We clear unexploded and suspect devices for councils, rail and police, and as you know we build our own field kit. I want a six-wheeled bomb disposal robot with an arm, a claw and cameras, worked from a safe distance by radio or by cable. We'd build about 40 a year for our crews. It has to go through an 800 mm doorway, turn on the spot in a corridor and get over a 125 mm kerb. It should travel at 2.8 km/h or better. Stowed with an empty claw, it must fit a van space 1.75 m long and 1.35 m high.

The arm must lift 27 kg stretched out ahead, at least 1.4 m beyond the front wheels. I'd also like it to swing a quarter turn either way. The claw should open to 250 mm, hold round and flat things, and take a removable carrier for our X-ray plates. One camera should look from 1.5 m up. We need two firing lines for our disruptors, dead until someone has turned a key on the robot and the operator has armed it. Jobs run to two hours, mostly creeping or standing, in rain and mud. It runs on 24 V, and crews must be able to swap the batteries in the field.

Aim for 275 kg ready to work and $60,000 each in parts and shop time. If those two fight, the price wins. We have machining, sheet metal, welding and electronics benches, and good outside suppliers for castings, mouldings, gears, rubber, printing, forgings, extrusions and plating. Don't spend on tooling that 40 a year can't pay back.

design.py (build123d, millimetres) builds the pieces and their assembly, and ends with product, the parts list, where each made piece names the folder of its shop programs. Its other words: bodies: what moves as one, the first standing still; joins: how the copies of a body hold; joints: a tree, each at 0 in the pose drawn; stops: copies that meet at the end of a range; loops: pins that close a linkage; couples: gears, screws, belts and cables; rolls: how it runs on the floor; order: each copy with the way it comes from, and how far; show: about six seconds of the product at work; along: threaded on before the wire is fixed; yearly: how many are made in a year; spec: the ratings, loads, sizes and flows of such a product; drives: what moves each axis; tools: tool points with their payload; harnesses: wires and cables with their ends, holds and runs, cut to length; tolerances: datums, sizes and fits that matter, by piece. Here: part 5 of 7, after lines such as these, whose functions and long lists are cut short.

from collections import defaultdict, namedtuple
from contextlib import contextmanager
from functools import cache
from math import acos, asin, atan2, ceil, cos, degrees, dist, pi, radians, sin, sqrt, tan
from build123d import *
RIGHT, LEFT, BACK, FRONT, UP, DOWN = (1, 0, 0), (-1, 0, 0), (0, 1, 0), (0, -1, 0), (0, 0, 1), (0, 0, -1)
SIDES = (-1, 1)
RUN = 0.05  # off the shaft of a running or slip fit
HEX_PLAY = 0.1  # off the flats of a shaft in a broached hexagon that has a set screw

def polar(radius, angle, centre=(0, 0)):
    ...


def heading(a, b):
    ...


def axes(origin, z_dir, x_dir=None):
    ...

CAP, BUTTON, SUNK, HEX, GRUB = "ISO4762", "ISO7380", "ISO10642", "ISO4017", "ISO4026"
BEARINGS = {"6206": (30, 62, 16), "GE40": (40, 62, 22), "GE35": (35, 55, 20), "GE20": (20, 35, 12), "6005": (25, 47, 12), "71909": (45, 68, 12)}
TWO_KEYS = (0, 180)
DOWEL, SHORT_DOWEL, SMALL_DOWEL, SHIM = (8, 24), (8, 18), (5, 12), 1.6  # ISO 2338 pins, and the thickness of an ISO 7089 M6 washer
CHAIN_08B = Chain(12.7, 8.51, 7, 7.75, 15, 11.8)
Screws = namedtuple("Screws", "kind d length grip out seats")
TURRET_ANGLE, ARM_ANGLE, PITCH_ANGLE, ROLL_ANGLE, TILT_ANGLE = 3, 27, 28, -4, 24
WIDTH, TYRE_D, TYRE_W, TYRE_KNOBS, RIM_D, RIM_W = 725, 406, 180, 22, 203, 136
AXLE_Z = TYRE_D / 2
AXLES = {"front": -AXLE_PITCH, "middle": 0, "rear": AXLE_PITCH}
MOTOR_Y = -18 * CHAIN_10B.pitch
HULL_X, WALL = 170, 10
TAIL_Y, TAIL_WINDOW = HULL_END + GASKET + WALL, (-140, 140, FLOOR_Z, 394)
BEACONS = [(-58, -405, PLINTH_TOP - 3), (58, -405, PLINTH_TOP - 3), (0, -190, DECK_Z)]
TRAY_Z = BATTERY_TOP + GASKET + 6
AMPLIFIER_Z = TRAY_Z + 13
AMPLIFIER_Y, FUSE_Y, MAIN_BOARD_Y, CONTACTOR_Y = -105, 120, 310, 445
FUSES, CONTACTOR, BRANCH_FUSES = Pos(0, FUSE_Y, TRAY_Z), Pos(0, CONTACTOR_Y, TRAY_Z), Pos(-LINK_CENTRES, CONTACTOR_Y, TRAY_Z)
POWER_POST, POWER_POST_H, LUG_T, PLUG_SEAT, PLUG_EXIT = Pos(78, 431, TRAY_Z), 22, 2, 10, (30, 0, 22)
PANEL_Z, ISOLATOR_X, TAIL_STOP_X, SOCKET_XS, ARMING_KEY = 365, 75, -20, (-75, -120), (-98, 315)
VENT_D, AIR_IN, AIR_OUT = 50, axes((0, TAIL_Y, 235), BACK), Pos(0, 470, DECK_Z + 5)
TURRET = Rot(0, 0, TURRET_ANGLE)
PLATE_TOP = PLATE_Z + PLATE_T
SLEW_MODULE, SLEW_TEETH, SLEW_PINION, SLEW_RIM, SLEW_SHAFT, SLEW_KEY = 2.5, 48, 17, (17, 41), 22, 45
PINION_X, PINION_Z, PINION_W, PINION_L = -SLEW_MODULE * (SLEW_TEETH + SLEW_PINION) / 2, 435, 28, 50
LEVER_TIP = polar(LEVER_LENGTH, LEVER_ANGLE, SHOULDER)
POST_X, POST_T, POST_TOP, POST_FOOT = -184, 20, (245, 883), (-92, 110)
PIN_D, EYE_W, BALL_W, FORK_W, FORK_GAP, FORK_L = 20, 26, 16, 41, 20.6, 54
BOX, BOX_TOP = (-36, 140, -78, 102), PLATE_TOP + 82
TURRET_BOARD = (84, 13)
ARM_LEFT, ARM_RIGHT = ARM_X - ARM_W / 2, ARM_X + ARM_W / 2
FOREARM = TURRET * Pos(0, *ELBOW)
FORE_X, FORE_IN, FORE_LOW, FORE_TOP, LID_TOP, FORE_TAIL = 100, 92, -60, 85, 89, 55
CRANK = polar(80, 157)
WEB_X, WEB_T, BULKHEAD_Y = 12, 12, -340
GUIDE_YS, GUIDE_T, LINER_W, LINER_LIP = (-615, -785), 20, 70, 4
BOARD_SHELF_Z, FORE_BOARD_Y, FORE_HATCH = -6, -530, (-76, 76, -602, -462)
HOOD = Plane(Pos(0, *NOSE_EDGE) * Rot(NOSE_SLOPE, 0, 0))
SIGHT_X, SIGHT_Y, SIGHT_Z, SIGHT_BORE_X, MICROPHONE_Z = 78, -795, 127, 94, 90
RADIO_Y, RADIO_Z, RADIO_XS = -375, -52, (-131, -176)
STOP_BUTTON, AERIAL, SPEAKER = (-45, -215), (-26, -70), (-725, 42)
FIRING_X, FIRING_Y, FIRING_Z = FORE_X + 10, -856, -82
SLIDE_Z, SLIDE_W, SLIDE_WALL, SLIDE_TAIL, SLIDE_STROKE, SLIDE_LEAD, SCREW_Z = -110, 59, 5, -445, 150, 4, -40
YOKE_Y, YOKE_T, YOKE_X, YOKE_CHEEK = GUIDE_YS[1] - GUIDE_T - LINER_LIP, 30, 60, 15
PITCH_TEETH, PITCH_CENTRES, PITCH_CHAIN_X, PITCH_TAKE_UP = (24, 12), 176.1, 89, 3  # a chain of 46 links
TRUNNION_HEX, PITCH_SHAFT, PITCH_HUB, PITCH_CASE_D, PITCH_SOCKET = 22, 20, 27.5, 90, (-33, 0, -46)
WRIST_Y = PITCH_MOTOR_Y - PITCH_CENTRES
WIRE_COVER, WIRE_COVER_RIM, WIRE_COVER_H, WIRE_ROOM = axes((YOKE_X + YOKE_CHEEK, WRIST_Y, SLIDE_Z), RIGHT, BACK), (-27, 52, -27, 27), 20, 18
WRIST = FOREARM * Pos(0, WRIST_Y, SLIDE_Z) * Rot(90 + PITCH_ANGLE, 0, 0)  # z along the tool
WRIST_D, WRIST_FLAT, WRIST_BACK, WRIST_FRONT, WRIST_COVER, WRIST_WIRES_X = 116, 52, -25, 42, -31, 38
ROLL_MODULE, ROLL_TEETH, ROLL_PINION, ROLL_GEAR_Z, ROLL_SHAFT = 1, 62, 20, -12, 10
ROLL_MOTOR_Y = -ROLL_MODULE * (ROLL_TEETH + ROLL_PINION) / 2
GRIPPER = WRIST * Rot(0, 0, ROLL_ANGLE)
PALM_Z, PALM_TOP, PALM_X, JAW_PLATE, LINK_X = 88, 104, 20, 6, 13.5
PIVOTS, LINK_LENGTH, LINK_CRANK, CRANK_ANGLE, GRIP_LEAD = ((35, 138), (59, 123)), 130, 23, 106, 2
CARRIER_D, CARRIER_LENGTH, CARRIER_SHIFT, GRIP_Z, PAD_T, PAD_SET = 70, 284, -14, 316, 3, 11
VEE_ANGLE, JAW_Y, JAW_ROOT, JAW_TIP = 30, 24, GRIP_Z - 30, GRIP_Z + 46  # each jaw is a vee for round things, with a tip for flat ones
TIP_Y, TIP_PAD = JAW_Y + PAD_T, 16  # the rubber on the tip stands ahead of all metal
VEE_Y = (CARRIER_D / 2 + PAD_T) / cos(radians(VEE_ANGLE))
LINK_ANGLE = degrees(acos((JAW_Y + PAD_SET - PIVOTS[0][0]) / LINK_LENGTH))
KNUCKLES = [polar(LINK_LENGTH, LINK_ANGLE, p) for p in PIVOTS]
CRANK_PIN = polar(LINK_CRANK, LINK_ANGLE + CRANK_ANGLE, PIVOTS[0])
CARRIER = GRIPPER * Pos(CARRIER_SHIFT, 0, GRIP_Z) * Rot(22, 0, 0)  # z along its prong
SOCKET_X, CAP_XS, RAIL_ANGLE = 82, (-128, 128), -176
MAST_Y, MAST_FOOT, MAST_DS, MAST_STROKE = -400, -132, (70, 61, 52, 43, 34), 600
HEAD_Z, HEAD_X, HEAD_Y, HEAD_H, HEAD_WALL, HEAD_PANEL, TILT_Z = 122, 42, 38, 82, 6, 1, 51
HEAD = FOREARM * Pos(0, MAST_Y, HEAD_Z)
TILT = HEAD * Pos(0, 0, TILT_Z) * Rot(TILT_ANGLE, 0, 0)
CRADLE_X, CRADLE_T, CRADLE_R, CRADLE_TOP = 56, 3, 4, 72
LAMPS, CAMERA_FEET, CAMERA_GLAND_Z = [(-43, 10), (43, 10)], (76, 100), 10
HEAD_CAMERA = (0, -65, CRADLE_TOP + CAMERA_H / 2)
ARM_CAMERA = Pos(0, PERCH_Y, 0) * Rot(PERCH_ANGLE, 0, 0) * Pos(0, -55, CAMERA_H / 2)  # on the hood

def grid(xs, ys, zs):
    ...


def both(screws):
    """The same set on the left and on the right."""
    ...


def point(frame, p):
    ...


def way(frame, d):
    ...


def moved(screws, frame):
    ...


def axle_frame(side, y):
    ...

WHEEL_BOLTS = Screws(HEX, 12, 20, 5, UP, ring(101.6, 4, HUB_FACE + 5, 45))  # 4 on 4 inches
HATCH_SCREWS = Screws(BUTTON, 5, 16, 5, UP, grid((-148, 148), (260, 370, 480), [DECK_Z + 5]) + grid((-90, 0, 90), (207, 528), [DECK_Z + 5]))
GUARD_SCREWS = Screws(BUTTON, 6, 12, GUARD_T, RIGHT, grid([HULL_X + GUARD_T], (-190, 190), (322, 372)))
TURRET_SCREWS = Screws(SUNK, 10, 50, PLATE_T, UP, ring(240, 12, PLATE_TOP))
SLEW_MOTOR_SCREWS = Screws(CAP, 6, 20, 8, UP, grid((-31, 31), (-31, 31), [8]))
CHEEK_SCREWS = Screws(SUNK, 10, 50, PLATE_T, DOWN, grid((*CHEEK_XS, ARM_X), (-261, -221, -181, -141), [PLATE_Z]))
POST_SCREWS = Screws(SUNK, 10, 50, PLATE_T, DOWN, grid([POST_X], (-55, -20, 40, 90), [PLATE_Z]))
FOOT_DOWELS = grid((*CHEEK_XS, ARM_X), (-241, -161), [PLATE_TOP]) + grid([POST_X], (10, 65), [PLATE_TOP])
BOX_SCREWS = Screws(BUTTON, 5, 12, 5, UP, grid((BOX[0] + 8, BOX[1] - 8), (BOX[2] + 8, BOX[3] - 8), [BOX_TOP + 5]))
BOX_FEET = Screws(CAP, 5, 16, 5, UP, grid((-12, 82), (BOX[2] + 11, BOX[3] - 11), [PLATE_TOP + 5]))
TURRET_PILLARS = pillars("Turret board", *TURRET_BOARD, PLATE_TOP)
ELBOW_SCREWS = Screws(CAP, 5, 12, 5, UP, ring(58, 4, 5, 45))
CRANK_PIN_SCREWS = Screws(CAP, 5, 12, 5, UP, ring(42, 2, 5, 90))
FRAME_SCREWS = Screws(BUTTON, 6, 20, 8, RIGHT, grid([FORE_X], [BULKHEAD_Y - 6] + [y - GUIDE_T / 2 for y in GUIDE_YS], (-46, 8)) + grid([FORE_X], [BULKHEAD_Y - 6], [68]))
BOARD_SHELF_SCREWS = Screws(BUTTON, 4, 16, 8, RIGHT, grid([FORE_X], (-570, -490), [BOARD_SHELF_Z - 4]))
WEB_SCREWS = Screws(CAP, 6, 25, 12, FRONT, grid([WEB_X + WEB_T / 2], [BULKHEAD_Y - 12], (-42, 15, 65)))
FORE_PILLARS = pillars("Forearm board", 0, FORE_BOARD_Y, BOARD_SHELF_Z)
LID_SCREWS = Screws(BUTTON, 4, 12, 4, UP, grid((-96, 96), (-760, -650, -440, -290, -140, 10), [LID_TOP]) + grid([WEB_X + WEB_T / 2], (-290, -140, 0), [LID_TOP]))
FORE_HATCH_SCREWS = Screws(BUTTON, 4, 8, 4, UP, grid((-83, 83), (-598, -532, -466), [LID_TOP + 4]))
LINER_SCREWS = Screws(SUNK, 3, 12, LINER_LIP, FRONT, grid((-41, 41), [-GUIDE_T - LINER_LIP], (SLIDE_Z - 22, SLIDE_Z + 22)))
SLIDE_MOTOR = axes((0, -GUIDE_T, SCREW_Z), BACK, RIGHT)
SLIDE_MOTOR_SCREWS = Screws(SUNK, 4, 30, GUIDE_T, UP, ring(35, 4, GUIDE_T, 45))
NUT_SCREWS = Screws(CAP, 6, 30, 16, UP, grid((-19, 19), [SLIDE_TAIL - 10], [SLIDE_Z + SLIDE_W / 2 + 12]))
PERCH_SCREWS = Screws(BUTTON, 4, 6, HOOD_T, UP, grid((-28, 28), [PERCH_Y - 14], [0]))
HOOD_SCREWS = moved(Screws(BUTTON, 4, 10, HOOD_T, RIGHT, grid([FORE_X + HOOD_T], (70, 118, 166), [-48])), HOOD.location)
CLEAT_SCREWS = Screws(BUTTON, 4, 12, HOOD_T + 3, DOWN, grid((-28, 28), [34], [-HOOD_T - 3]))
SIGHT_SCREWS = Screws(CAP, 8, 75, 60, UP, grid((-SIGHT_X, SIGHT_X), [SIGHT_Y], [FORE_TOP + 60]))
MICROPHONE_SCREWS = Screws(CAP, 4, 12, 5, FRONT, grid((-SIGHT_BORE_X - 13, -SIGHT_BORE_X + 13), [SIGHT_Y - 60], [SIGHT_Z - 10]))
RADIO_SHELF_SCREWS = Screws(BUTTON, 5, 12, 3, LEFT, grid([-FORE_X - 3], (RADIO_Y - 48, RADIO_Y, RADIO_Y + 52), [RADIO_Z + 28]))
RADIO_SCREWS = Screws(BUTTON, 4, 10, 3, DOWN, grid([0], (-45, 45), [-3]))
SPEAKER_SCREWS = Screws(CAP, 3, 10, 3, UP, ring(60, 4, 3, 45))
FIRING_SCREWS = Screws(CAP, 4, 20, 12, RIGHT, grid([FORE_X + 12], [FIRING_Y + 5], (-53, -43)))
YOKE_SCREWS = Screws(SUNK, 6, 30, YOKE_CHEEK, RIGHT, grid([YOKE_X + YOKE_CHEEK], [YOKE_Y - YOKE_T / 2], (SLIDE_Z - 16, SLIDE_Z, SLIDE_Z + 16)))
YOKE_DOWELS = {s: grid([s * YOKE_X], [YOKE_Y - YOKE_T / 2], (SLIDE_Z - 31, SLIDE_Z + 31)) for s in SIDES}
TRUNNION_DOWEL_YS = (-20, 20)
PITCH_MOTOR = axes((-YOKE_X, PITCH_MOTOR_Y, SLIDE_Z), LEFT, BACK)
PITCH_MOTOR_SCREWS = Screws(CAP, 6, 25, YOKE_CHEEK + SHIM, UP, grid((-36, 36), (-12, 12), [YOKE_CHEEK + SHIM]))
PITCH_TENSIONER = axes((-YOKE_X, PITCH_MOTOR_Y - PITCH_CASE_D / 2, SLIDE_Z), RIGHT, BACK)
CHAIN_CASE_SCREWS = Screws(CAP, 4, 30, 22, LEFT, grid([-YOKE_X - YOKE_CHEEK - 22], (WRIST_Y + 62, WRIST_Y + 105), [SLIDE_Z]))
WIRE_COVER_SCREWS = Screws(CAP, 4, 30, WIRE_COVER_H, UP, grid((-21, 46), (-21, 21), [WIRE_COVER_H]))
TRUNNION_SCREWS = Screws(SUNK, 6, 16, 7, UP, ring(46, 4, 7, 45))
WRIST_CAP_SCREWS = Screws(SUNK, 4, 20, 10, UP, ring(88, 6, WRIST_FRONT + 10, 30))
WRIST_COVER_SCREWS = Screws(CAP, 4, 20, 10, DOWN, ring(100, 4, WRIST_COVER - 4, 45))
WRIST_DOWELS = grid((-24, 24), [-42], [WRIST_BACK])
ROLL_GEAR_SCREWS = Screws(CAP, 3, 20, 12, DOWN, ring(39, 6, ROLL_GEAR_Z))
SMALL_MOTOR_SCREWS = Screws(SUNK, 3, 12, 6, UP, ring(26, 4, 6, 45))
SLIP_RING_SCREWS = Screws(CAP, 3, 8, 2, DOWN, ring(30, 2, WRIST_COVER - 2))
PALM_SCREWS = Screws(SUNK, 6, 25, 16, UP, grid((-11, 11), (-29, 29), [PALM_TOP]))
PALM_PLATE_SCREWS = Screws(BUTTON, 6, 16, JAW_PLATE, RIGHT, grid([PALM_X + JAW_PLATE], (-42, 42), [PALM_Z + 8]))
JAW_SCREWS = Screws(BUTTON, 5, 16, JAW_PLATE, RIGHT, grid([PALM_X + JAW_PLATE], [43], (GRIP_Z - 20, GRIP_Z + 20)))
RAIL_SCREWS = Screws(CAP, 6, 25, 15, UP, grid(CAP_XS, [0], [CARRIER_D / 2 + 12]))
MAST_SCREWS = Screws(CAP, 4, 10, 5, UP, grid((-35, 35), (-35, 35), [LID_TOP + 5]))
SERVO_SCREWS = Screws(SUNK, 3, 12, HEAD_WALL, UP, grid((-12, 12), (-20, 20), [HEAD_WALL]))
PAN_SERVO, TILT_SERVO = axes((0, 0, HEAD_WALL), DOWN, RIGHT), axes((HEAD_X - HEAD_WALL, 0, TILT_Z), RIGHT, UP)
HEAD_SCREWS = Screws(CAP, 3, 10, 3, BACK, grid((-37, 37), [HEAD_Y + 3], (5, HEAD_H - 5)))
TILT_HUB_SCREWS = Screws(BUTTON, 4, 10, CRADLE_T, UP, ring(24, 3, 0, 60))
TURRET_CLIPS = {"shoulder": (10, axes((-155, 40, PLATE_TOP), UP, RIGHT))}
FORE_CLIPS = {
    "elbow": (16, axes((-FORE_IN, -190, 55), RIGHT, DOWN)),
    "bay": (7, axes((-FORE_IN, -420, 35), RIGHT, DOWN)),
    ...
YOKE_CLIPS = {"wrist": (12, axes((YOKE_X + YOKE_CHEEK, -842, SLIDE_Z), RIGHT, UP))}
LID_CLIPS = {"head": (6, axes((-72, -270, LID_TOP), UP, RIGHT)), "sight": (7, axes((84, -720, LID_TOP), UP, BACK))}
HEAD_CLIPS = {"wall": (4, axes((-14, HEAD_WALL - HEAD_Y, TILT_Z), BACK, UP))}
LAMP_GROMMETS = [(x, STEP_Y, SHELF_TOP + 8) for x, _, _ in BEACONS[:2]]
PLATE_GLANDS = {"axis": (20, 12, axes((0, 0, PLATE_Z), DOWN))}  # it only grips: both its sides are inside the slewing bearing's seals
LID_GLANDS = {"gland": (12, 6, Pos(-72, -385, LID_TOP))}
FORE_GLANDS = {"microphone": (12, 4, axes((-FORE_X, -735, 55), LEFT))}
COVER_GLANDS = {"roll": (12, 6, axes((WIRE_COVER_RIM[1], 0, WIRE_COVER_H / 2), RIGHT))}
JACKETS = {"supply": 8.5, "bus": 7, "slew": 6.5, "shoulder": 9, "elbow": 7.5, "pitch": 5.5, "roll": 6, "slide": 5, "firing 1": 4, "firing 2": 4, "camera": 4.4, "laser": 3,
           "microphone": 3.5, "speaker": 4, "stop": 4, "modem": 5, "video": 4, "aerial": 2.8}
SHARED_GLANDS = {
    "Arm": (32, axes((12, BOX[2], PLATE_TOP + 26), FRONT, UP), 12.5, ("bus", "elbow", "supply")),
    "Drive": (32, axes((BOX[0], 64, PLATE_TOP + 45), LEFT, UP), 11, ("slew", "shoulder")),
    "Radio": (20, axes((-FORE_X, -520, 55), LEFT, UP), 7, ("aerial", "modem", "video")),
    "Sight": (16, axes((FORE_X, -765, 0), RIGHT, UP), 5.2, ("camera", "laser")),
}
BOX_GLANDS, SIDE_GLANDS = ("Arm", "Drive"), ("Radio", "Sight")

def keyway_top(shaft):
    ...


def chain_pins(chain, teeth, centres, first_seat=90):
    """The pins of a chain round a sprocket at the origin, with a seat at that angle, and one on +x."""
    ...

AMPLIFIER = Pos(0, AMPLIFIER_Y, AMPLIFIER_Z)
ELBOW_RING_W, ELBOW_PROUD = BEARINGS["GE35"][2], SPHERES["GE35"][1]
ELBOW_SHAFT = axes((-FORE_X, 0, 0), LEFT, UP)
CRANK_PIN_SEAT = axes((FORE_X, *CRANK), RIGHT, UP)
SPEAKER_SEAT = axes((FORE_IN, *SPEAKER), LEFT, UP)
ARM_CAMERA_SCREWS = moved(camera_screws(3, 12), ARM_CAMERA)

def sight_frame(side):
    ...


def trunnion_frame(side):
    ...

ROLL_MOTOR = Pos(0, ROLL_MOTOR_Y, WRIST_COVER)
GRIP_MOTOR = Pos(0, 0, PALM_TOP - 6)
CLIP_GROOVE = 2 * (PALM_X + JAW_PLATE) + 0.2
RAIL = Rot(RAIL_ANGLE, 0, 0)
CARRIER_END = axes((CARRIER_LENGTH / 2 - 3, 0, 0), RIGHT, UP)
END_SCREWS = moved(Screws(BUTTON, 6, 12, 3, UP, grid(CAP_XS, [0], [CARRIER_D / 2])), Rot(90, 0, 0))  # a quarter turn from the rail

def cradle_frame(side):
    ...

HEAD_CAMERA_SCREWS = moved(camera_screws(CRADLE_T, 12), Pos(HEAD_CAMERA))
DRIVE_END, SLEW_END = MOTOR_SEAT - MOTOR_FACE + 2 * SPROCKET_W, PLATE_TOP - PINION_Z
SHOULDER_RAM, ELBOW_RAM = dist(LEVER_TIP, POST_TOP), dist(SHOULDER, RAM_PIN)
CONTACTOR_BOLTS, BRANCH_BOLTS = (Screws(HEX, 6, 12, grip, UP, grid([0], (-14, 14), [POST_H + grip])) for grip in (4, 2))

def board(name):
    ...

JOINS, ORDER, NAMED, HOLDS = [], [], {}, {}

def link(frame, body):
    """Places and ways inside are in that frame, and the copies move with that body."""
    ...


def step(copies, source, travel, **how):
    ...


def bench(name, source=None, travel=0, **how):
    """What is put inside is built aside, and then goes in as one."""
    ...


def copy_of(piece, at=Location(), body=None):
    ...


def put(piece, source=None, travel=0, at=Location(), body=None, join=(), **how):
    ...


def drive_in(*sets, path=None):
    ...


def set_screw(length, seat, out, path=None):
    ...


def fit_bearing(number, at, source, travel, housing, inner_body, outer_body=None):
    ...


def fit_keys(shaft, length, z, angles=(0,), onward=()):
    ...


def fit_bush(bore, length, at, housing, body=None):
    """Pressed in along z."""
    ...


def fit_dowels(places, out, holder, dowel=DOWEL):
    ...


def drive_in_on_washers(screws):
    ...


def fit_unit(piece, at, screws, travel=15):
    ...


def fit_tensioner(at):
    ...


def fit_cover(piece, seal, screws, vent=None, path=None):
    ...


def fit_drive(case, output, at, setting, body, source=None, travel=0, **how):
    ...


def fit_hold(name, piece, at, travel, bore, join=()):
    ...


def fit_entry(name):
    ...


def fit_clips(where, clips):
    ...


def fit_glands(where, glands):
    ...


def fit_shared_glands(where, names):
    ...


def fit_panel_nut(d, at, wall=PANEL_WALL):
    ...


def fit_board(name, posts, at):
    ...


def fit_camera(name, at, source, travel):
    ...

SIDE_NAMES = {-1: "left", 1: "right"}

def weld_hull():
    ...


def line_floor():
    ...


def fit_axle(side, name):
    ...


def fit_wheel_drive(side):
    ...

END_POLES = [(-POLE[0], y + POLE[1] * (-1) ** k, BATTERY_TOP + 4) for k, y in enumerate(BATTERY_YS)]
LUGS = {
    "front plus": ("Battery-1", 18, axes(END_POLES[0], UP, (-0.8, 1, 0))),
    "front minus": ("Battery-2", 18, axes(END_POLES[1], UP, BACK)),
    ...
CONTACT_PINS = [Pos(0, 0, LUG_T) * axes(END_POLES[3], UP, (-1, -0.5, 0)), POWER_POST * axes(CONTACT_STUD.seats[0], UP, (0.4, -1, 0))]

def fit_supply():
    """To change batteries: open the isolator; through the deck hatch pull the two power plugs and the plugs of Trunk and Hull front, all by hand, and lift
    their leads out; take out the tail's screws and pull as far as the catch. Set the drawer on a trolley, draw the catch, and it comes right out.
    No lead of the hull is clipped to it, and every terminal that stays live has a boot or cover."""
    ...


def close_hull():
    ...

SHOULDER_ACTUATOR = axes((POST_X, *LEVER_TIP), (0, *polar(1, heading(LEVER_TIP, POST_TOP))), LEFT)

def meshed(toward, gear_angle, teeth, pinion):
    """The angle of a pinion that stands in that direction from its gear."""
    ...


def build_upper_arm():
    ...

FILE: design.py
def fit_turret():
    with link(TURRET, "turret"):
        with bench("turret", UP, 50):
            build_upper_arm()
            with bench("turret plate", DOWN, 60):
                plate = put("Turret plate")
                fit_dowels(FOOT_DOWELS, UP, plate)
                fit_glands("plate", PLATE_GLANDS)
                put("Shoulder stop", UP, 20)
            fit_forearm()  # later on, the elbow's shaft passes the post only with the shoulder raised
            with bench("post", UP, 20):
                fit_bush(PIN_D, POST_T, axes((POST_X + POST_T / 2, *POST_TOP), LEFT), put("Actuator post"))
            drive_in(CHEEK_SCREWS, POST_SCREWS)
        drive_in(TURRET_SCREWS)
        motor = Pos(PINION_X, 0, PLATE_TOP)
        with bench("slew drive", path=[(0, 0, 61), (0, 150, 0)]):
            case = copy_of("Slew motor", motor)
            with link(TURRET * motor * Rot(0, 0, meshed(180, -TURRET_ANGLE, SLEW_TEETH, SLEW_PINION)) * Rot(180, 0, 0), "slew pinion"):
                step([case, copy_of("Slew output")], None, 0)
                fit_keys(SLEW_SHAFT, SLEW_KEY, 13)
                put("Slew pinion", UP, 55, Pos(0, 0, SLEW_END - PINION_L))
                set_screw(6, (-SLEW_SHAFT / 2 - 6, 0, SLEW_END - (PINION_L + PINION_W) / 2), LEFT)
        drive_in(moved(SLEW_MOTOR_SCREWS, motor), path=[(0, 0, 130), (0, 250, 0)])
        fit_board("Turret board", TURRET_PILLARS, Pos(*TURRET_BOARD, PLATE_TOP))
        fit_clips("turret", TURRET_CLIPS)
        with bench("turret box", path=[(0, 0, 22), (0, 15, 12), (0, 250, 0)]):
            box = put("Turret box")
            for x, y, _ in BOX_SCREWS.seats:
                put("Insert M5", UP, 10, Pos(x, y, BOX_TOP), join=("press", box))  # melted in with its knurl
            fit_shared_glands("box", BOX_GLANDS)
            for d, at, *_ in map(SHARED_GLANDS.get, BOX_GLANDS):
                fit_panel_nut(d, at)
        drive_in(BOX_FEET, path=[(0, 0, 95), (0, 300, 0)])
        JOINS.append([box, "Turret plate-1", "glue"])  # flange sealant, which only seals
        swing = {"at": point(TURRET, (POST_X, *LEVER_TIP)), "axis": way(TURRET, RIGHT), "angle": 8}
        with link(TURRET, "shoulder actuator"), bench("shoulder drive", LEFT, 60, turn=swing):
            fit_drive("Shoulder actuator", "Shoulder rod", SHOULDER_ACTUATOR, Pos(0, 0, SHOULDER_RAM), "shoulder rod")
            fit_bearing("GE20", axes((POST_X - BEARINGS["GE20"][2] / 2, *LEVER_TIP), RIGHT), LEFT, 20, "Shoulder actuator-1", "upper arm")
        put("Lock nut M16", LEFT, 25, axes((POST_X - BALL_W / 2, *LEVER_TIP), LEFT), "upper arm")
        put("Post pin", LEFT, 70, axes((POST_X - FORK_W / 2, *POST_TOP), RIGHT), "shoulder rod")
        put("Lock nut M16", RIGHT, 25, axes((POST_X + FORK_W / 2 + 0.2, *POST_TOP), RIGHT), "shoulder rod")


# Flange sealant in every seam of the electronics bay, and round the mast; it only seals
BAY_SEALANT = ("glue", "Left forearm side-1", "Right forearm side-1", "Forearm bulkhead-1", "Guide frame-1")


def fit_forearm():
    with link(FOREARM, "forearm"):
        put("Elbow ring", RIGHT, 6, axes((ARM_RIGHT - 4 + ELBOW_PROUD, 0, 0), RIGHT))
        with bench("forearm frame", UP, 160):
            put("Forearm bulkhead")
            fit_entry("Rear")
            put("Forearm web", BACK, 20)
            drive_in(WEB_SCREWS)
            put("Left forearm side", LEFT, 20)
            for y in GUIDE_YS:
                with bench(f"guide {GUIDE_YS.index(y) + 1}", RIGHT, 20), link(FOREARM * Pos(0, y, 0), "forearm"):
                    put("Guide frame")
                    put("Guide liner", FRONT, 25)
                    drive_in(LINER_SCREWS)
                    if y == GUIDE_YS[0]:
                        fit_drive("Slide motor", "Slide screw", SLIDE_MOTOR, Location(), "slide screw", FRONT, 200)
                        drive_in(moved(SLIDE_MOTOR_SCREWS, SLIDE_MOTOR))
                        put("Slide nut", BACK, 26, Pos(0, -y, 0), "slide")
                        with link(FOREARM, "forearm"):
                            fit_entry("Front")
            put("Board shelf", RIGHT, 200, join=BAY_SEALANT)
            with bench("right forearm side", RIGHT, 30):
                put("Right forearm side")
                fit_unit("Speaker", SPEAKER_SEAT, SPEAKER_SCREWS)
            fit_clips("forearm", FORE_CLIPS)
            drive_in(*both(FRAME_SCREWS), *both(BOARD_SHELF_SCREWS))
            fit_board("Forearm board", FORE_PILLARS, Pos(0, FORE_BOARD_Y, BOARD_SHELF_Z))
            fit_glands("forearm", FORE_GLANDS)
            fit_shared_glands("forearm", SIDE_GLANDS)
        put("Elbow shaft", LEFT, 205, ELBOW_SHAFT, join=("glue", *NAMED["elbow rings"]))  # retaining compound
        drive_in(moved(ELBOW_SCREWS, ELBOW_SHAFT))
        for x, out in ((WEB_X + WEB_T, RIGHT), (FORE_IN, LEFT)):
            put("Crank spacer", UP, 135, axes((x, *CRANK), out))
        fit_unit("Crank pin", CRANK_PIN_SEAT, CRANK_PIN_SCREWS, 95)


PITCH_SEAT = 180 + PITCH_ANGLE  # a flat of the trunnion faces along the tool
PINION_SEAT = -heading((PITCH_CENTRES, 0), max(chain_pins(CHAIN_08B, PITCH_TEETH, PITCH_CENTRES, PITCH_SEAT)))


def build_wrist():
    with link(WRIST, "wrist"):
        housing = put("Wrist housing")
        fit_dowels(grid([2.2 - WRIST_FLAT], TRUNNION_DOWEL_YS, [0]), LEFT, housing, SHORT_DOWEL)
        for side, piece in zip(SIDES, ("Drive trunnion", "Idle trunnion")):
            fit_unit(piece, trunnion_frame(side), TRUNNION_SCREWS)
        rings = [fit_bearing("71909", Pos(0, 0, WRIST_FRONT - z), UP, 30, housing, "gripper") for z in (24, 12)]
        fit_unit("Wrist cap", Location(), WRIST_CAP_SCREWS)
        put("Wrist seal", UP, 10, Pos(0, 0, WRIST_FRONT + 2), join=("press", "Wrist cap-1"))
        with link(GRIPPER, "gripper"):
            put("Roll spindle", UP, 60, join=("press", *rings))
            put("Roll gear", DOWN, 50)
            drive_in(ROLL_GEAR_SCREWS)
            put("Slip ring driver", DOWN, 25, join=("press", "Roll gear-1", "Slip ring rotor-1"))
        with bench("roll drive", DOWN, 30):
            cover = put("Wrist cover")
            fit_dowels(WRIST_DOWELS, UP, cover, SMALL_DOWEL)
            fit_hold("wrist cowl", "Small grommet", axes((WRIST_WIRES_X, 0, WRIST_COVER), DOWN), 10, Pos(0, 0, -3), ("snap", cover))
            turn = Rot(0, 0, meshed(-90, ROLL_ANGLE, ROLL_TEETH, ROLL_PINION))
            fit_drive("Roll motor", "Roll output", ROLL_MOTOR, turn, "roll pinion", DOWN, 35)
            drive_in(moved(SMALL_MOTOR_SCREWS, ROLL_MOTOR))
            with link(WRIST * Pos(0, ROLL_MOTOR_Y, 0) * turn, "roll pinion"):
                fit_keys(ROLL_SHAFT, 20, WRIST_COVER + 9.5)
                put("Roll pinion", UP, 25)
                set_screw(4, (-ROLL_SHAFT / 2 - 4, 0, -18), LEFT)
            fit_drive("Slip ring", "Slip ring rotor", Pos(0, 0, WRIST_COVER), Location(), "gripper", DOWN, 50)
            drive_in(SLIP_RING_SCREWS)
        put("Wrist cowl", DOWN, 80)  # cap, cover and cowl lie on non-setting sealant
        drive_in(WRIST_COVER_SCREWS)


def fit_slide():
    pinion = FOREARM * PITCH_MOTOR * Rot(0, 0, PINION_SEAT)
    with link(FOREARM, "slide"):
        with bench("slide tube", FRONT, 380):
            tube = put("Slide tube")
            yoke = put("Yoke block", FRONT, 30, join=("weld", tube))  # TIG, round the tube's end
            for s in SIDES:
                fit_dowels(YOKE_DOWELS[s], (s, 0, 0), yoke)
            put("Slide plug", BACK, 25)
        drive_in(NUT_SCREWS, path=[(0, 0, 32), (0, MAST_Y - SLIDE_TAIL + 10, 0), (0, 0, 180)])
        for side in reversed(SIDES):
            name = SIDE_NAMES[side]
            with bench(f"{name} yoke", (side, 0, 0), 100):
                cheek = put(f"{name.title()} yoke cheek")
                inner = fit_bearing("6005", axes((side * YOKE_X, WRIST_Y, SLIDE_Z), (side, 0, 0)), (-side, 0, 0), 15, cheek, "wrist")
                if side < 0:
                    fit_tensioner(PITCH_TENSIONER)
            JOINS.append([inner, "Drive trunnion-1" if side < 0 else "Idle trunnion-1", "press"])
            drive_in(both(YOKE_SCREWS)[side > 0])
            if side > 0:
                fit_drive("Pitch motor", "Pitch output", PITCH_MOTOR, Rot(0, 0, PINION_SEAT), "pitch pinion", FRONT, 160)
                with link(pinion, "pitch pinion"):
                    fit_keys(PITCH_SHAFT, 25, 3, TWO_KEYS)
                with bench("wrist", LEFT, 30):
                    build_wrist()
        drive_in_on_washers(moved(PITCH_MOTOR_SCREWS, PITCH_MOTOR))
        # One set screw bears on a flat of the trunnion, the other on a key.
        for frame, body, tip, piece, start in ((WRIST * trunnion_frame(-1), "wrist", (TRUNNION_HEX - HEX_PLAY) / 2, "Wrist sprocket", WRIST_FLAT),
                                               (pinion, "pitch pinion", keyway_top(PITCH_SHAFT) - 0.3, "Wrist pinion", YOKE_X)):
            with link(frame, body):
                put(piece, UP, 32, axes((0, 0, PITCH_CHAIN_X - start), DOWN, RIGHT))
                set_screw(4, (-tip - 4, 0, PITCH_CHAIN_X - start - 10), LEFT, [(-45, 0, 0), (0, 0, 40)])
        put("Wrist chain", at=axes((CHAIN_08B.tooth / 2 - PITCH_CHAIN_X, WRIST_Y, SLIDE_Z), RIGHT, BACK), in_place="wound")
        put("Chain case", LEFT, 25)
        drive_in(CHAIN_CASE_SCREWS)
        fit_clips("yoke", YOKE_CLIPS)
    with link(FOREARM * WIRE_COVER, "slide"):
        with bench("wire cover", UP, 20):  # on non-setting sealant
            put("Wire cover")
            fit_glands("cover", COVER_GLANDS)
        drive_in(WIRE_COVER_SCREWS)


FINGERS = {"upper": GRIPPER, "lower": GRIPPER * Rot(0, 0, 180)}
OTHER_PLATE = Pos(-2 * PALM_X - JAW_PLATE, 0, 0)


def fit_link_pins(places):
    for y, z in places:
        at = axes((PALM_X + JAW_PLATE, y, z), LEFT, UP)
        put("Link pin", RIGHT, 60, at)
        put("E-clip", DOWN, 10, at * Pos(0, 0, CLIP_GROOVE))


def fit_carrier():
    with link(GRIPPER, "carrier"), bench("tool carrier", FRONT, 60), link(CARRIER, "carrier"):
        tube = put("Carrier tube")
        sockets = [put("Carrier socket", UP, 10, Pos(s * SOCKET_X, 0, CARRIER_D / 2), join=("weld", tube)) for s in SIDES]
        put("Carrier prong", UP, 20, Pos(-SOCKET_X, 0, CARRIER_D / 2), join=("press", sockets[0]))
        for s in SIDES:
            put("Carrier cap", (s, 0, 0), 25, RAIL * Rot(0, 0, 90 - 90 * s) * CARRIER_END)
        fit_unit("Carrier rail", RAIL, RAIL_SCREWS)
        drive_in(moved(END_SCREWS, RAIL))


def fit_gripper():
    with link(GRIPPER, "gripper"):
        with bench("palm", UP, 70):
            put("Palm")
            fit_drive("Grip motor", "Grip screw", GRIP_MOTOR, Location(), "grip screw", DOWN, 80)
            drive_in(moved(SMALL_MOTOR_SCREWS, GRIP_MOTOR))
        drive_in(PALM_SCREWS)
        put("Grip nut", UP, 52, Pos(0, 0, CRANK_PIN[1]), "grip nut")
        for side, at in zip(SIDES, (OTHER_PLATE, Location())):
            put("Palm plate", (side, 0, 0), 30, at)
        drive_in(*both(PALM_PLATE_SCREWS))
    for finger, frame in FINGERS.items():
        for kind, pivot in zip(("drive", "guide"), PIVOTS):
            body, at = f"{finger} {kind} link", axes((0, *pivot), RIGHT, (0, *polar(1, LINK_ANGLE)))
            with link(frame, body), bench(body, BACK, 70), link(frame * at, body):
                first = put(f"{kind.title()} link", at=Pos(0, 0, -LINK_X - JAW_PLATE))
                pressed = [put("Link bush", UP, 10, Pos(x, 0, 0), join=("press", first)) for x in (0, LINK_LENGTH)]
                if kind == "drive":
                    pressed.append(put("Crank dowel", UP, 10, Pos(*polar(LINK_CRANK, CRANK_ANGLE), -18), join=("press", first)))
                put(f"{kind.title()} link", UP, 10, Pos(0, 0, LINK_X), join=("press", *pressed))
        with link(frame, "gripper"):
            fit_link_pins(PIVOTS)
        with link(frame, f"{finger} finger"):
            with bench(f"{finger} finger", BACK, 60):
                jaw = put("Jaw")
                for side, at in zip(SIDES, (OTHER_PLATE, Location())):
                    put("Finger plate", (side, 0, 0), 10, at)
                drive_in(*both(JAW_SCREWS))
                for s in SIDES:
                    flank = axes((0, VEE_Y, GRIP_Z), (0, *polar(-1, s * VEE_ANGLE)), (0, *polar(1, s * (90 + VEE_ANGLE))))
                    put("Jaw pad", FRONT, 10, flank, join=("glue", jaw))
                put("Tip pad", FRONT, 10, axes((0, TIP_Y, JAW_TIP), FRONT, DOWN), join=("glue", jaw))
            fit_link_pins(KNUCKLES)
        if finger == "upper":
            fit_carrier()


def dress_forearm():
    with link(FOREARM, "forearm"):
        with link(FOREARM * HOOD.location, "forearm"), bench("hood", UP, 120):
            put("Hood")
            put("Camera perch", DOWN, 10)
            fit_unit("Hood cleat", Location(), CLEAT_SCREWS)
            drive_in(PERCH_SCREWS)
            fit_camera("arm", ARM_CAMERA, UP, 40)
            drive_in(ARM_CAMERA_SCREWS)
        drive_in(*both(HOOD_SCREWS))
        fit_slide()
        for side, screws in zip(SIDES, both(FIRING_SCREWS)):
            with bench(f"{SIDE_NAMES[side]} firing socket", (side, 0, 0), 20):
                put("Firing bracket", at=Pos(0, (1 - side) * (FIRING_Y + 5), 0) * Rot(0, 0, 90 - 90 * side))
                put("Firing socket", FRONT, 16, axes((side * FIRING_X, FIRING_Y, FIRING_Z), FRONT))
            drive_in(screws)
        put("Radio shelf", LEFT, 20)
        drive_in(RADIO_SHELF_SCREWS)
        for piece, x in zip(("Data radio", "Video transmitter"), RADIO_XS):
            fit_unit(piece, Pos(x, RADIO_Y, RADIO_Z), RADIO_SCREWS, 150)
        put("Forearm lid", join=BAY_SEALANT, path=[(0, 30, 0), (0, 0, 30)])
        drive_in(LID_SCREWS)
        put("Stop button", UP, 35, Pos(*STOP_BUTTON, LID_TOP))
        put("Aerial", UP, 15, Pos(*AERIAL, LID_TOP))
        fit_glands("lid", LID_GLANDS)
        fit_clips("lid", LID_CLIPS)
        for side in SIDES:
            put("Sight stem", UP, 10, Pos(side * SIGHT_X, SIGHT_Y, LID_TOP))
            put("Sight mount", UP, 10, sight_frame(side))
        put("Laser sight", FRONT, 75, axes((SIGHT_BORE_X, SIGHT_Y + 15, SIGHT_Z), FRONT))
        put("Microphone bracket", FRONT, 10)
        drive_in(SIGHT_SCREWS, MICROPHONE_SCREWS, Screws(GRUB, 5, 10, 0, UP, [(SIGHT_BORE_X, SIGHT_Y - 25, SIGHT_Z + 18 - RUN)]))
        put("Microphone", FRONT, 10, axes((-SIGHT_BORE_X, SIGHT_Y - 60, MICROPHONE_Z), FRONT))
        mast = Pos(0, MAST_Y, 0)
        step([copy_of(piece, mast, body) for piece, body in MAST.items()], UP, 230)
        drive_in(moved(MAST_SCREWS, mast))


MAST = {"Mast base": "forearm", "Mast first stage": "first stage", "Mast second stage": "second stage", "Mast third stage": "third stage", "Mast top stage": "mast top"}

def fit_head():
    with link(HEAD, "head"):
        with bench("head", UP, 15):
            housing = put("Head housing")
            put("Tilt bush", LEFT, 10, axes((-HEAD_X, 0, TILT_Z), RIGHT), join=("press", housing))
            fit_drive("Head servo", "Head output", PAN_SERVO, Location(), "mast top", path=[(0, 0, 18), (0, 70, 0)])
            fit_drive("Head servo", "Head output", TILT_SERVO, Rot(0, 0, TILT_ANGLE), "head camera", path=[(-18, 0, 0), (0, 70, 0)])
            drive_in(moved(SERVO_SCREWS, PAN_SERVO), moved(SERVO_SCREWS, TILT_SERVO))
            fit_clips("head", HEAD_CLIPS)
        with link(HEAD, "mast top"):
            set_screw(16, (20, 0, -6.5), RIGHT)
    with link(TILT, "head camera"):
        put("Tilt hub", RIGHT, 15, cradle_frame(1))
        set_screw(12, (CRADLE_X - 8, 0, 16), UP)
        put("Tilt pin", LEFT, 15, cradle_frame(-1))
        with bench("cradle", UP, 80):
            cradle = put("Camera cradle")
            put("Cable bush", LEFT, 6, cradle_frame(-1), join=("press", cradle))
            fit_camera("head", Pos(HEAD_CAMERA), UP, 10)
            drive_in(HEAD_CAMERA_SCREWS)
        drive_in(*[moved(TILT_HUB_SCREWS, cradle_frame(s)) for s in SIDES])


def finish():
    with link(HEAD, "head"):
        put("Head cover", BACK, 10)
        drive_in(HEAD_SCREWS)
    with link(FOREARM, "forearm"):
        fit_cover("Forearm hatch", "Forearm gasket", FORE_HATCH_SCREWS)
    with link(TURRET, "turret"):
        fit_cover("Turret lid", "Turret gasket", BOX_SCREWS, path=[(0, 0, 18), (0, 300, 0)])
    fit_cover("Deck hatch", "Deck gasket", HATCH_SCREWS, AIR_OUT, path=[(0, 0, 18), (0, 25, 0), (0, 0, 60), (0, 400, 0)])
    for side in SIDES:
        put("Wheel guard", (side, 0, 0), 160, Rot(0, 0, 90 - 90 * side))
        drive_in(both(GUARD_SCREWS)[side > 0])
        for name, y in AXLES.items():
            wheel, middle = f"{SIDE_NAMES[side]} {name} wheel", Pos(0, 0, WIDTH / 2 - TYRE_W / 2 - HULL_X)
            with link(axle_frame(side, y), wheel):
                NAMED[wheel] = copy_of("Tyre", middle)
                step([copy_of("Rim", middle), NAMED[wheel]], UP, 150)
                drive_in(WHEEL_BOLTS)


weld_hull()
line_floor()
for hand in SIDES:
    for axle in AXLES:
        fit_axle(hand, axle)
for hand in SIDES:
    fit_wheel_drive(hand)
fit_supply()
close_hull()
fit_turret()
dress_forearm()
fit_gripper()
fit_head()
finish()


# ---------------------------------------------------------------- Wiring
# Rails. FUSED: 24 V from two strings of two blocks, a 60 A fuse each. The charger (10 A) joins it through a 15 A fuse, so the robot charges with its
# isolator open. BATTERY: behind the isolator. SWITCHED: 120 A behind the contactor, to the traction amplifier; a wheel motor takes 40 A at its rated
# torque, 52 A in a turn on the spot and 100 A at its peak. VM: 30 A of SWITCHED for the arm, enough for shoulder (14 A), elbow (11 A) and one more
# axis at full load; the controller slows the rest. Each lead of VM has a fuse under its rating: forearm and shoulder 15 A (2.5 mm2), elbow 12 A (1.5),
# slew 8 A (1), pitch 6.3 A (0.5), BRAKES 2 A on the turret and 1 A in the forearm (0.14), firing 2 A (0.25); the small drivers limit their own current.
# Ahead of the contactor, VB (4 A: converters, and the contactor's coil through both stop buttons in series). +12V (main board; head and sight) and
# +12V_AUX (sound, arm camera, and +12V_RADIO, which is switched off on the tether): 2 A each. +3V3: 1 A on each board.
# Harnesses. Left and Right drive: each wheel motor with brake and encoder, on the traction amplifier. Hull front and Hull rear: amplifier's CAN, drive
# camera, warning lamps, tail stop button, arming key, coil, tether (its own RS-485 link, the chosen camera and sound both ways) and the charger, whose
# plug bridges a pilot pair that holds the contactor open, on the main board.
# Trunk and Arm: VM and the bus from board to board. Turret drives and Arm: slew, shoulder
# and elbow on the turret board's BTN8982 bridges, each with a brake switch and a position input. Wrist, Grip, Slide and Mast: pitch on a BTN8982
# bridge, roll and slide on DRV8874s, grip and lift on DRV8871s of the forearm board, with their position inputs and the brake switches of pitch and
# roll. Head: camera, and pan and tilt servos on a serial bus. Sight, Radios, Microphone, Speaker and Forearm stop: those units, on the forearm board.
# Firing: two circuits, each shorted and cut off on both poles until the arming relay and its own relay have closed. Their current and all three coils
# come from FIRE_FEED, which needs the key on the tail and the main board's own switch. The key and the arming relay are read back; a stop button or
# the charger's plug disarms them.
BUS = "VB GND STOP FIRE_FEED CANH CANL VIDEO VIDEO_RETURN TETHER_VIDEO TETHER_RETURN LISTEN TALK"
SOCKETS = {  # J1, J2 and on, with the nets of their pins
    "Main board": {
        "motor supply": "GND VM", "battery": "GND BATTERY", "pilot": "GND PILOT_SENSE", "arm supply": "GND VM", "bus": BUS, "traction": "CANH CANL GND",
        "camera": "+12V GND VIDEO CAMERA", "lamps": "+12V LAMPS " * 3, "tether": "LINK_A LINK_B LINE_VIDEO LISTEN TALK GND", "stop": "STOP COIL_PLUS",
        "coil": "COIL_PLUS COIL_MINUS", "key": "KEY_FEED KEYED",
    },
    "Turret board": {
        "supply": "GND VM", "bus": BUS, "forearm supply": "GND FOREARM_VM", "forearm bus": BUS,
        **{f"{m.lower()} motor": f"{m}_A {m}_B" for m in ("SLEW", "SHOULDER", "ELBOW")},
        **{f"{m.lower()} feedback": f"+3V3 GND {m}_POS BRAKES {m}_BRAKE" for m in ("SLEW", "SHOULDER", "ELBOW")},
    },
    "Forearm board": {
        "supply": "GND VM", "bus": BUS, "stop": "VB STOP", "grip": "GRIP_A GRIP_B",
        **{m.lower(): f"{m}_A {m}_B +3V3 GND {m}_POS {m}_BRAKE" for m in ("PITCH", "ROLL")},
        **{m.lower(): f"{m}_A {m}_B +3V3 GND {m}_POS VM" for m in ("SLIDE", "LIFT")},  # VM is spare
        "head": "+12V GND HEAD_VIDEO CAMERA SERVOS", "camera": "+12V_AUX GND ARM_VIDEO CAMERA", "laser": "+12V LASER", "microphone": "+12V_AUX GND LISTEN",
        "speaker": "SPEAKER GND", "data radio": "+12V_RADIO GND CANH CANL LISTEN RADIO_TALK", "transmitter": "+12V_RADIO GND RADIO_VIDEO",
        "firing": "FIRE_1_A FIRE_1_B FIRE_2_A FIRE_2_B",
    },
}
MAIN, TURNING, FORE, HULL = *SOCKETS, Location()
HARNESSES, RING, OPEN_DRAWER, OPEN_HULL = [], "ring M6", "Arming switch-1", "Lamp grommet-2"
MOTOR_CORES = {"SLEW": (1, 6), "SHOULDER": (2.5, 14), "ELBOW": (1.5, 11), "PITCH": (0.5, 5), "ROLL": (0.5, 2.8), "SLIDE": (0.5, 4.3), "GRIP": (0.2, 1.7)}  # mm2, A


def colour(net, pin):
    signal = ("brown", "blue", "yellow", "green", "white", "grey", "violet", "pink", "orange", "white-brown", "white-green", "white-blue")[pin - 1]
    return "black" if net == "GND" else "red" if net.startswith(("+12V", "VB", "VM", "FOREARM_VM")) else signal


def drive_core(net):
    motor, _, lead = net.partition("_")
    return MOTOR_CORES[motor] if lead in ("A", "B") else (0.14, 0.3)


def supply_core(net):
    return 2.5, 15


def bus_core(net):
    return {"VB": (0.25, 2.5), "GND": (0.25, 2.5), "STOP": (0.25, 0.15), "FIRE_FEED": (0.25, 0.15)}.get(net, (0.14, 0.1))  # a shot takes milliseconds


def led(frame, *points):
    return [point(frame, p) for p in points]


class Harness:
    def __init__(self, name, after):
        self.ends, self.holds, self.runs, self.wires, self.cables, self.nets = {}, {}, [], [], [], {}
        HARNESSES.append({"name": name, "after": after, "ends": self.ends, "holds": self.holds, "runs": self.runs, "wires": self.wires, "cables": self.cables})

    def plugs(self, board, *sockets, prefix="", threaded=False):
        """Where a cable is threaded through a closed gland, its crimped contacts go into the housing afterwards."""
        for socket in sockets:
            self.ends[prefix + socket] = {"board": f"{board}-1", "ref": f"J{list(SOCKETS[board]).index(socket) + 1}", "fitted_in_place": threaded, "keyed": "sleeve markers"}
            self.nets[prefix + socket] = list(enumerate(SOCKETS[board][socket].split(), 1))

    def end(self, name, copy, frame, at, out, by="lead", stud=UP, **more):
        self.ends[name] = {"on": copy, "by": by, "at": point(frame, at), "out": way(frame, out), **more}
        self.ends[name] |= {"row": way(frame, stud)} if by == RING else {}

    def run(self, *via, **how):
        self.holds.update({stop: HOLDS[stop] for stop in via if stop in HOLDS})
        self.runs.append({"via": via, **how})

    def breakout(self, name, seat, beyond):
        """Where the cables out of a shared gland come together."""
        self.holds[name] = {"at": point(seat, (0, 0, beyond)), "along": way(seat, UP)}

    def wire(self, net, start, end, size, amps):
        self.wires.append([net, start, end, size, amps])

    def leads(self, plug, end, gauge, amps, pins=range(1, 7), shift=0):
        """Single wires from these pins of a plug."""
        for pin, net in self.nets[plug]:
            if pin in pins:
                far = dict(self.nets.get(end, [])).get(pin, net)
                self.wire(net if far == net else f"{net}>{far}", f"{plug}.{pin}", f"{end}.{pin + shift}", f"AWG{gauge} silicone {colour(far, pin)}", amps)

    def cable(self, plug, end, amps, size=0.14, kind="screened cable", **more):
        cores = [[net, str(pin), str(pin), colour(net, pin), amps if pin < 3 else 0.1] for pin, net in self.nets[plug]]
        self.cables.append({"kind": f"{len(cores)}x{size} {kind}", "from": plug, "to": end, "cores": cores, **more})

    def mixed_cable(self, jacket, start, end, kind="robot cable", core=drive_core):
        cores = [[net, str(pin), str(pin), f"{colour(net, pin)} {core(net)[0]} mm2", core(net)[1]] for pin, net in self.nets[start]]
        self.cables.append({"kind": f"{len(cores)}x0.14 {kind}", "d": JACKETS[jacket], "from": start, "to": end, "cores": cores})

    def bus(self, start, end):
        """Four supply cores and four twisted pairs."""
        self.mixed_cable("bus", start, end, "screened robot cable", bus_core)

    def strip(self, name, seal, beyond, *plugs, core=drive_core):
        """A cable's jacket ends on the dry side of a seal, and its cores go on to these plugs."""
        by, at, along = HOLDS[seal].values()
        self.ends[name] = {"on": by, "by": "strip", "at": tuple(Vector(at) + Vector(along) * beyond), "along": along}
        self.run(seal, abs(beyond) + 0.2, name)
        tails = list(enumerate([(f"{plug}.{pin}", net) for plug in plugs for pin, net in self.nets[plug]], 1))
        self.nets[name] = [(k, net) for k, (_, net) in tails]
        for k, (pin, net) in tails:
            self.wire(net, pin, f"{name}.{k}", f"{core(net)[0]} mm2 flex {colour(net, k)}", core(net)[1])


def heavy_lead(name, net, size, start, end, *between, plug=None):
    h = Harness(name, OPEN_HULL if plug else OPEN_DRAWER)
    h.end("start", *start, **({"drawn": plug, "amps": 150, "mm2": 25} if plug else {}))
    h.end("end", *end)
    h.run("start", *between, "end")
    h.wire(net, "start.1", "end.1", f"{size} mm2 silicone {'black' if net == 'GND' else 'red'}", 60 if size == 10 else 120)


def minus_pole(out):
    return "Battery-4", HULL, END_POLES[3], out, RING


def wire_supply():
    def lug(name):
        return LUGS[name][0], LUGS[name][2], (0, 0, 0), RIGHT, RING

    def post(k, out):
        return "Contactor-1", CONTACTOR, BRANCH_BOLTS.seats[k], out, RING

    def pin(k):
        return f"Contact pin-{k}", CONTACT_PINS[k - 1], PLUG_EXIT, RIGHT, "bullet"

    amplifier = AMPLIFIER * Pos(0, 0, 17)
    heavy_lead("Front string", "STRING_1", 10, lug("front plus"), lug("front fuse"), 200, (-108, 30, 352))
    heavy_lead("Rear string", "STRING_2", 10, lug("rear plus"), lug("rear fuse"), 175, (-82, 180, 354))
    heavy_lead("String return", "GND", 10, minus_pole((-0.8, -1, 0)), lug("front minus"), 340, (-110, 280, 336), (-108, 150, 336))
    heavy_lead("Isolator link", "BATTERY", 25, lug("isolator out"), post(1, (-0.4, 1, 0)), 103)
    heavy_lead("Fused feed", "FUSED", 25, lug("fused"), lug("isolator in"), 140, "tray fused front", 225, "tray fused rear", 240, (122, 510, 335), (108, 525, 285))
    heavy_lead("Traction link", "SWITCHED", 25, post(0, RIGHT), ("Power post-1", POWER_POST, (0, 0, POWER_POST_H), LEFT, RING), 64)
    heavy_lead("Traction return", "GND", 25, pin(1), ("Traction amplifier-1", amplifier, (-44, 20, 0), LEFT, "screw"),
               92, "hull return", 450, (-140, 60, 342), (-130, -60, 356), plug="Power plug-1")
    heavy_lead("Traction feed", "SWITCHED", 25, pin(2), ("Traction amplifier-1", amplifier, (44, 20, 0), RIGHT, "screw"),
               235, "hull feed middle", 225, "hull feed front", 155, (120, -80, 364), plug="Power plug-2")

    h = Harness("Board feed", OPEN_DRAWER)
    h.plugs(MAIN, "motor supply", "battery")
    h.end("arm fuse", "Branch fuse holder-1", BRANCH_FUSES, (10, -26, 28), FRONT, "screw")
    h.end("board fuse", "Branch fuse holder-1", BRANCH_FUSES, (-10, -26, 28), FRONT, "screw")
    h.end("return", *minus_pole(BACK))
    h.run("arm fuse", 125, (-20, 392, 394), "motor supply", 185, (20, 396, 396), (-35, 398, 350), "return")
    h.run("board fuse", 125, (-50, 384, 392), "battery")
    h.wire("VM", "arm fuse.1", "motor supply.2", "AWG12 silicone orange", 30)
    h.wire("GND", "return.1", "motor supply.1", "AWG12 silicone black", 30)
    h.wire("BATTERY", "board fuse.1", "battery.2", "AWG16 silicone red", 4)

    for number, side in enumerate(SIDES, 1):
        h = Harness(f"{SIDE_NAMES[side].title()} drive", OPEN_HULL)
        h.end("motor", f"Drive motor-{number}", HULL, (side * 78, MOTOR_Y + 55, AXLE_Z + 30), (0, 1, 0.6))
        h.end("amplifier", "Traction amplifier-1", amplifier, (side * 44, -25, 0), (side, 0, 0), "screw", row=BACK, pitch=7)
        h.run("motor", 240, (side * 88, -195, 266), (side * 92, -192, 337), (side * 95, -160, 370), "amplifier", cover="braid")
        for pin, use in enumerate(("A", "B", "BRAKE_PLUS", "BRAKE_MINUS", "5V", "0V", "COUNT_A", "COUNT_B"), 1):
            size, amps = ("10 mm2", 60) if pin < 3 else ("AWG22", 0.5)
            h.wire(f"{SIDE_NAMES[side].upper()}_{use}", f"motor.{pin}", f"amplifier.{pin}", f"{size} silicone {colour(use, pin)}", amps)


def reach_camera(h, name, pins=4):
    module, frame = NAMED[name, "camera"]
    h.end("module", module, frame, (0, 82, CAMERA_GLAND_Z), BACK, f"JST XH {pins}", after=module, fitted_in_place=True)
    h.run(f"{name} gland", 43.5, "module")


def wire_hull():
    h = Harness("Hull front", "@camera shelf")
    h.plugs(MAIN, "traction", "camera", "lamps")
    h.end("amplifier", "Traction amplifier-1", HULL, (-30, AMPLIFIER_Y + 52, AMPLIFIER_Z + 22), BACK, "screw")
    for plug, length, y in (("traction", 170, 254), ("camera", 190, 271), ("lamps", 210, 292)):
        h.run(plug, length, (-80, y, 392), (-140, y - 20, 368), "hull waist", cover="ties")
    h.run("hull waist", 305, (-120, 100, 372), (-40, 10, 372), "amplifier")
    h.run("hull waist", 225, "hull nose", cover="braid")
    h.run("hull nose", 295, (-110, -110, 385), (-20, -160, 394), "hull camera", 75, "drive gland")
    reach_camera(h, "drive")
    h.cable("traction", "amplifier", 0.1)
    h.cable("camera", "module", 0.7)
    ducts = [(210, (x, -280, z), (x, -370, z - 2)) for x, _, z in LAMP_GROMMETS]
    ways = [(255, (-120, -170, 372), (-76, -190, 340), "hull lamp 1", *ducts[0]), (395, (-120, -170, 378), (0, -190, 358), (62, -192, 348), "hull lamp 2", *ducts[1]),
            (286, (-110, -150, 395))]
    for k, ((x, y, z), via) in enumerate(zip(BEACONS, ways)):
        h.end(f"lamp {k + 1}", f"Warning lamp-{k + 1}", HULL, (x, y, z - 6), DOWN, "solder", **({"after": f"Panel nut M12-{k + 1}"} if k < 2 else {}))
        h.run("hull nose", *via, f"lamp {k + 1}", cover="twisted")
        h.leads("lamps", f"lamp {k + 1}", 24, 0.05, (2 * k + 1, 2 * k + 2), -2 * k)

    h = Harness("Hull rear", OPEN_DRAWER)
    h.plugs(MAIN, "tether", "stop", "pilot", "coil", "key")
    h.end("contactor", "Contactor-1", HULL, (-13.5, CONTACTOR_Y - 23.4, TRAY_Z + 28), (-0.58, -1, 0))
    h.end("charge fuse", "Fuse block-1", FUSES, (-18, 26, 10), BACK, "screw")
    h.end("charge return", *minus_pole((-1, 1, 0)))
    h.run("coil", 90, (-43, 385, 378), "contactor", cover="twisted")
    h.run("charge fuse", 80, "tray charge", 250, (-60, 270, 345), (-61, 350, 345), (-85, 395, 350), "tray tail")
    h.run("charge return", 90, "tray tail")
    for plug, copy, (x, z), depth, lengths in (("tether", "Tether socket-1", (SOCKET_XS[1], PANEL_Z), 18, (175, 110)),
                                               ("stop", "Stop button-1", (TAIL_STOP_X, PANEL_Z), 32, (165, 140)),
                                               ("pilot", "Charge socket-1", (SOCKET_XS[0], PANEL_Z), 18, (160, 115)),
                                               ("key", "Arming switch-1", ARMING_KEY, 32, (165, 150))):
        h.end(f"{plug} panel", copy, HULL, (x, TAIL_Y - depth, z), FRONT, "solder")
        h.run(plug, lengths[0], (-70, 380, 388), "tray tail", lengths[1], f"{plug} panel")
    h.cable("tether", "tether panel", 0.1)
    h.leads("stop", "stop panel", 22, 0.15)
    h.leads("key", "key panel", 22, 2)
    h.leads("pilot", "pilot panel", 24, 0.01, shift=2)
    h.wire("CHARGE", "charge fuse.1", "pilot panel.1", "AWG14 silicone red", 10)
    h.wire("GND", "charge return.1", "pilot panel.2", "AWG14 silicone black", 10)
    h.leads("coil", "contactor", 22, 0.15)


def turret_drive(h, motor, *tails):
    """Its cable from the turret board on; each tail is a length and a point on its way."""
    plugs, jacket = (f"{motor} motor", f"{motor} feedback"), f"{motor} jacket"
    h.plugs(TURNING, *plugs)
    h.strip(jacket, f"box {motor}", -22, *plugs)
    for plug, (length, at) in zip(plugs, tails):
        h.run(plug, length, point(TURRET, at), jacket)
    h.mixed_cable(motor, jacket, motor)
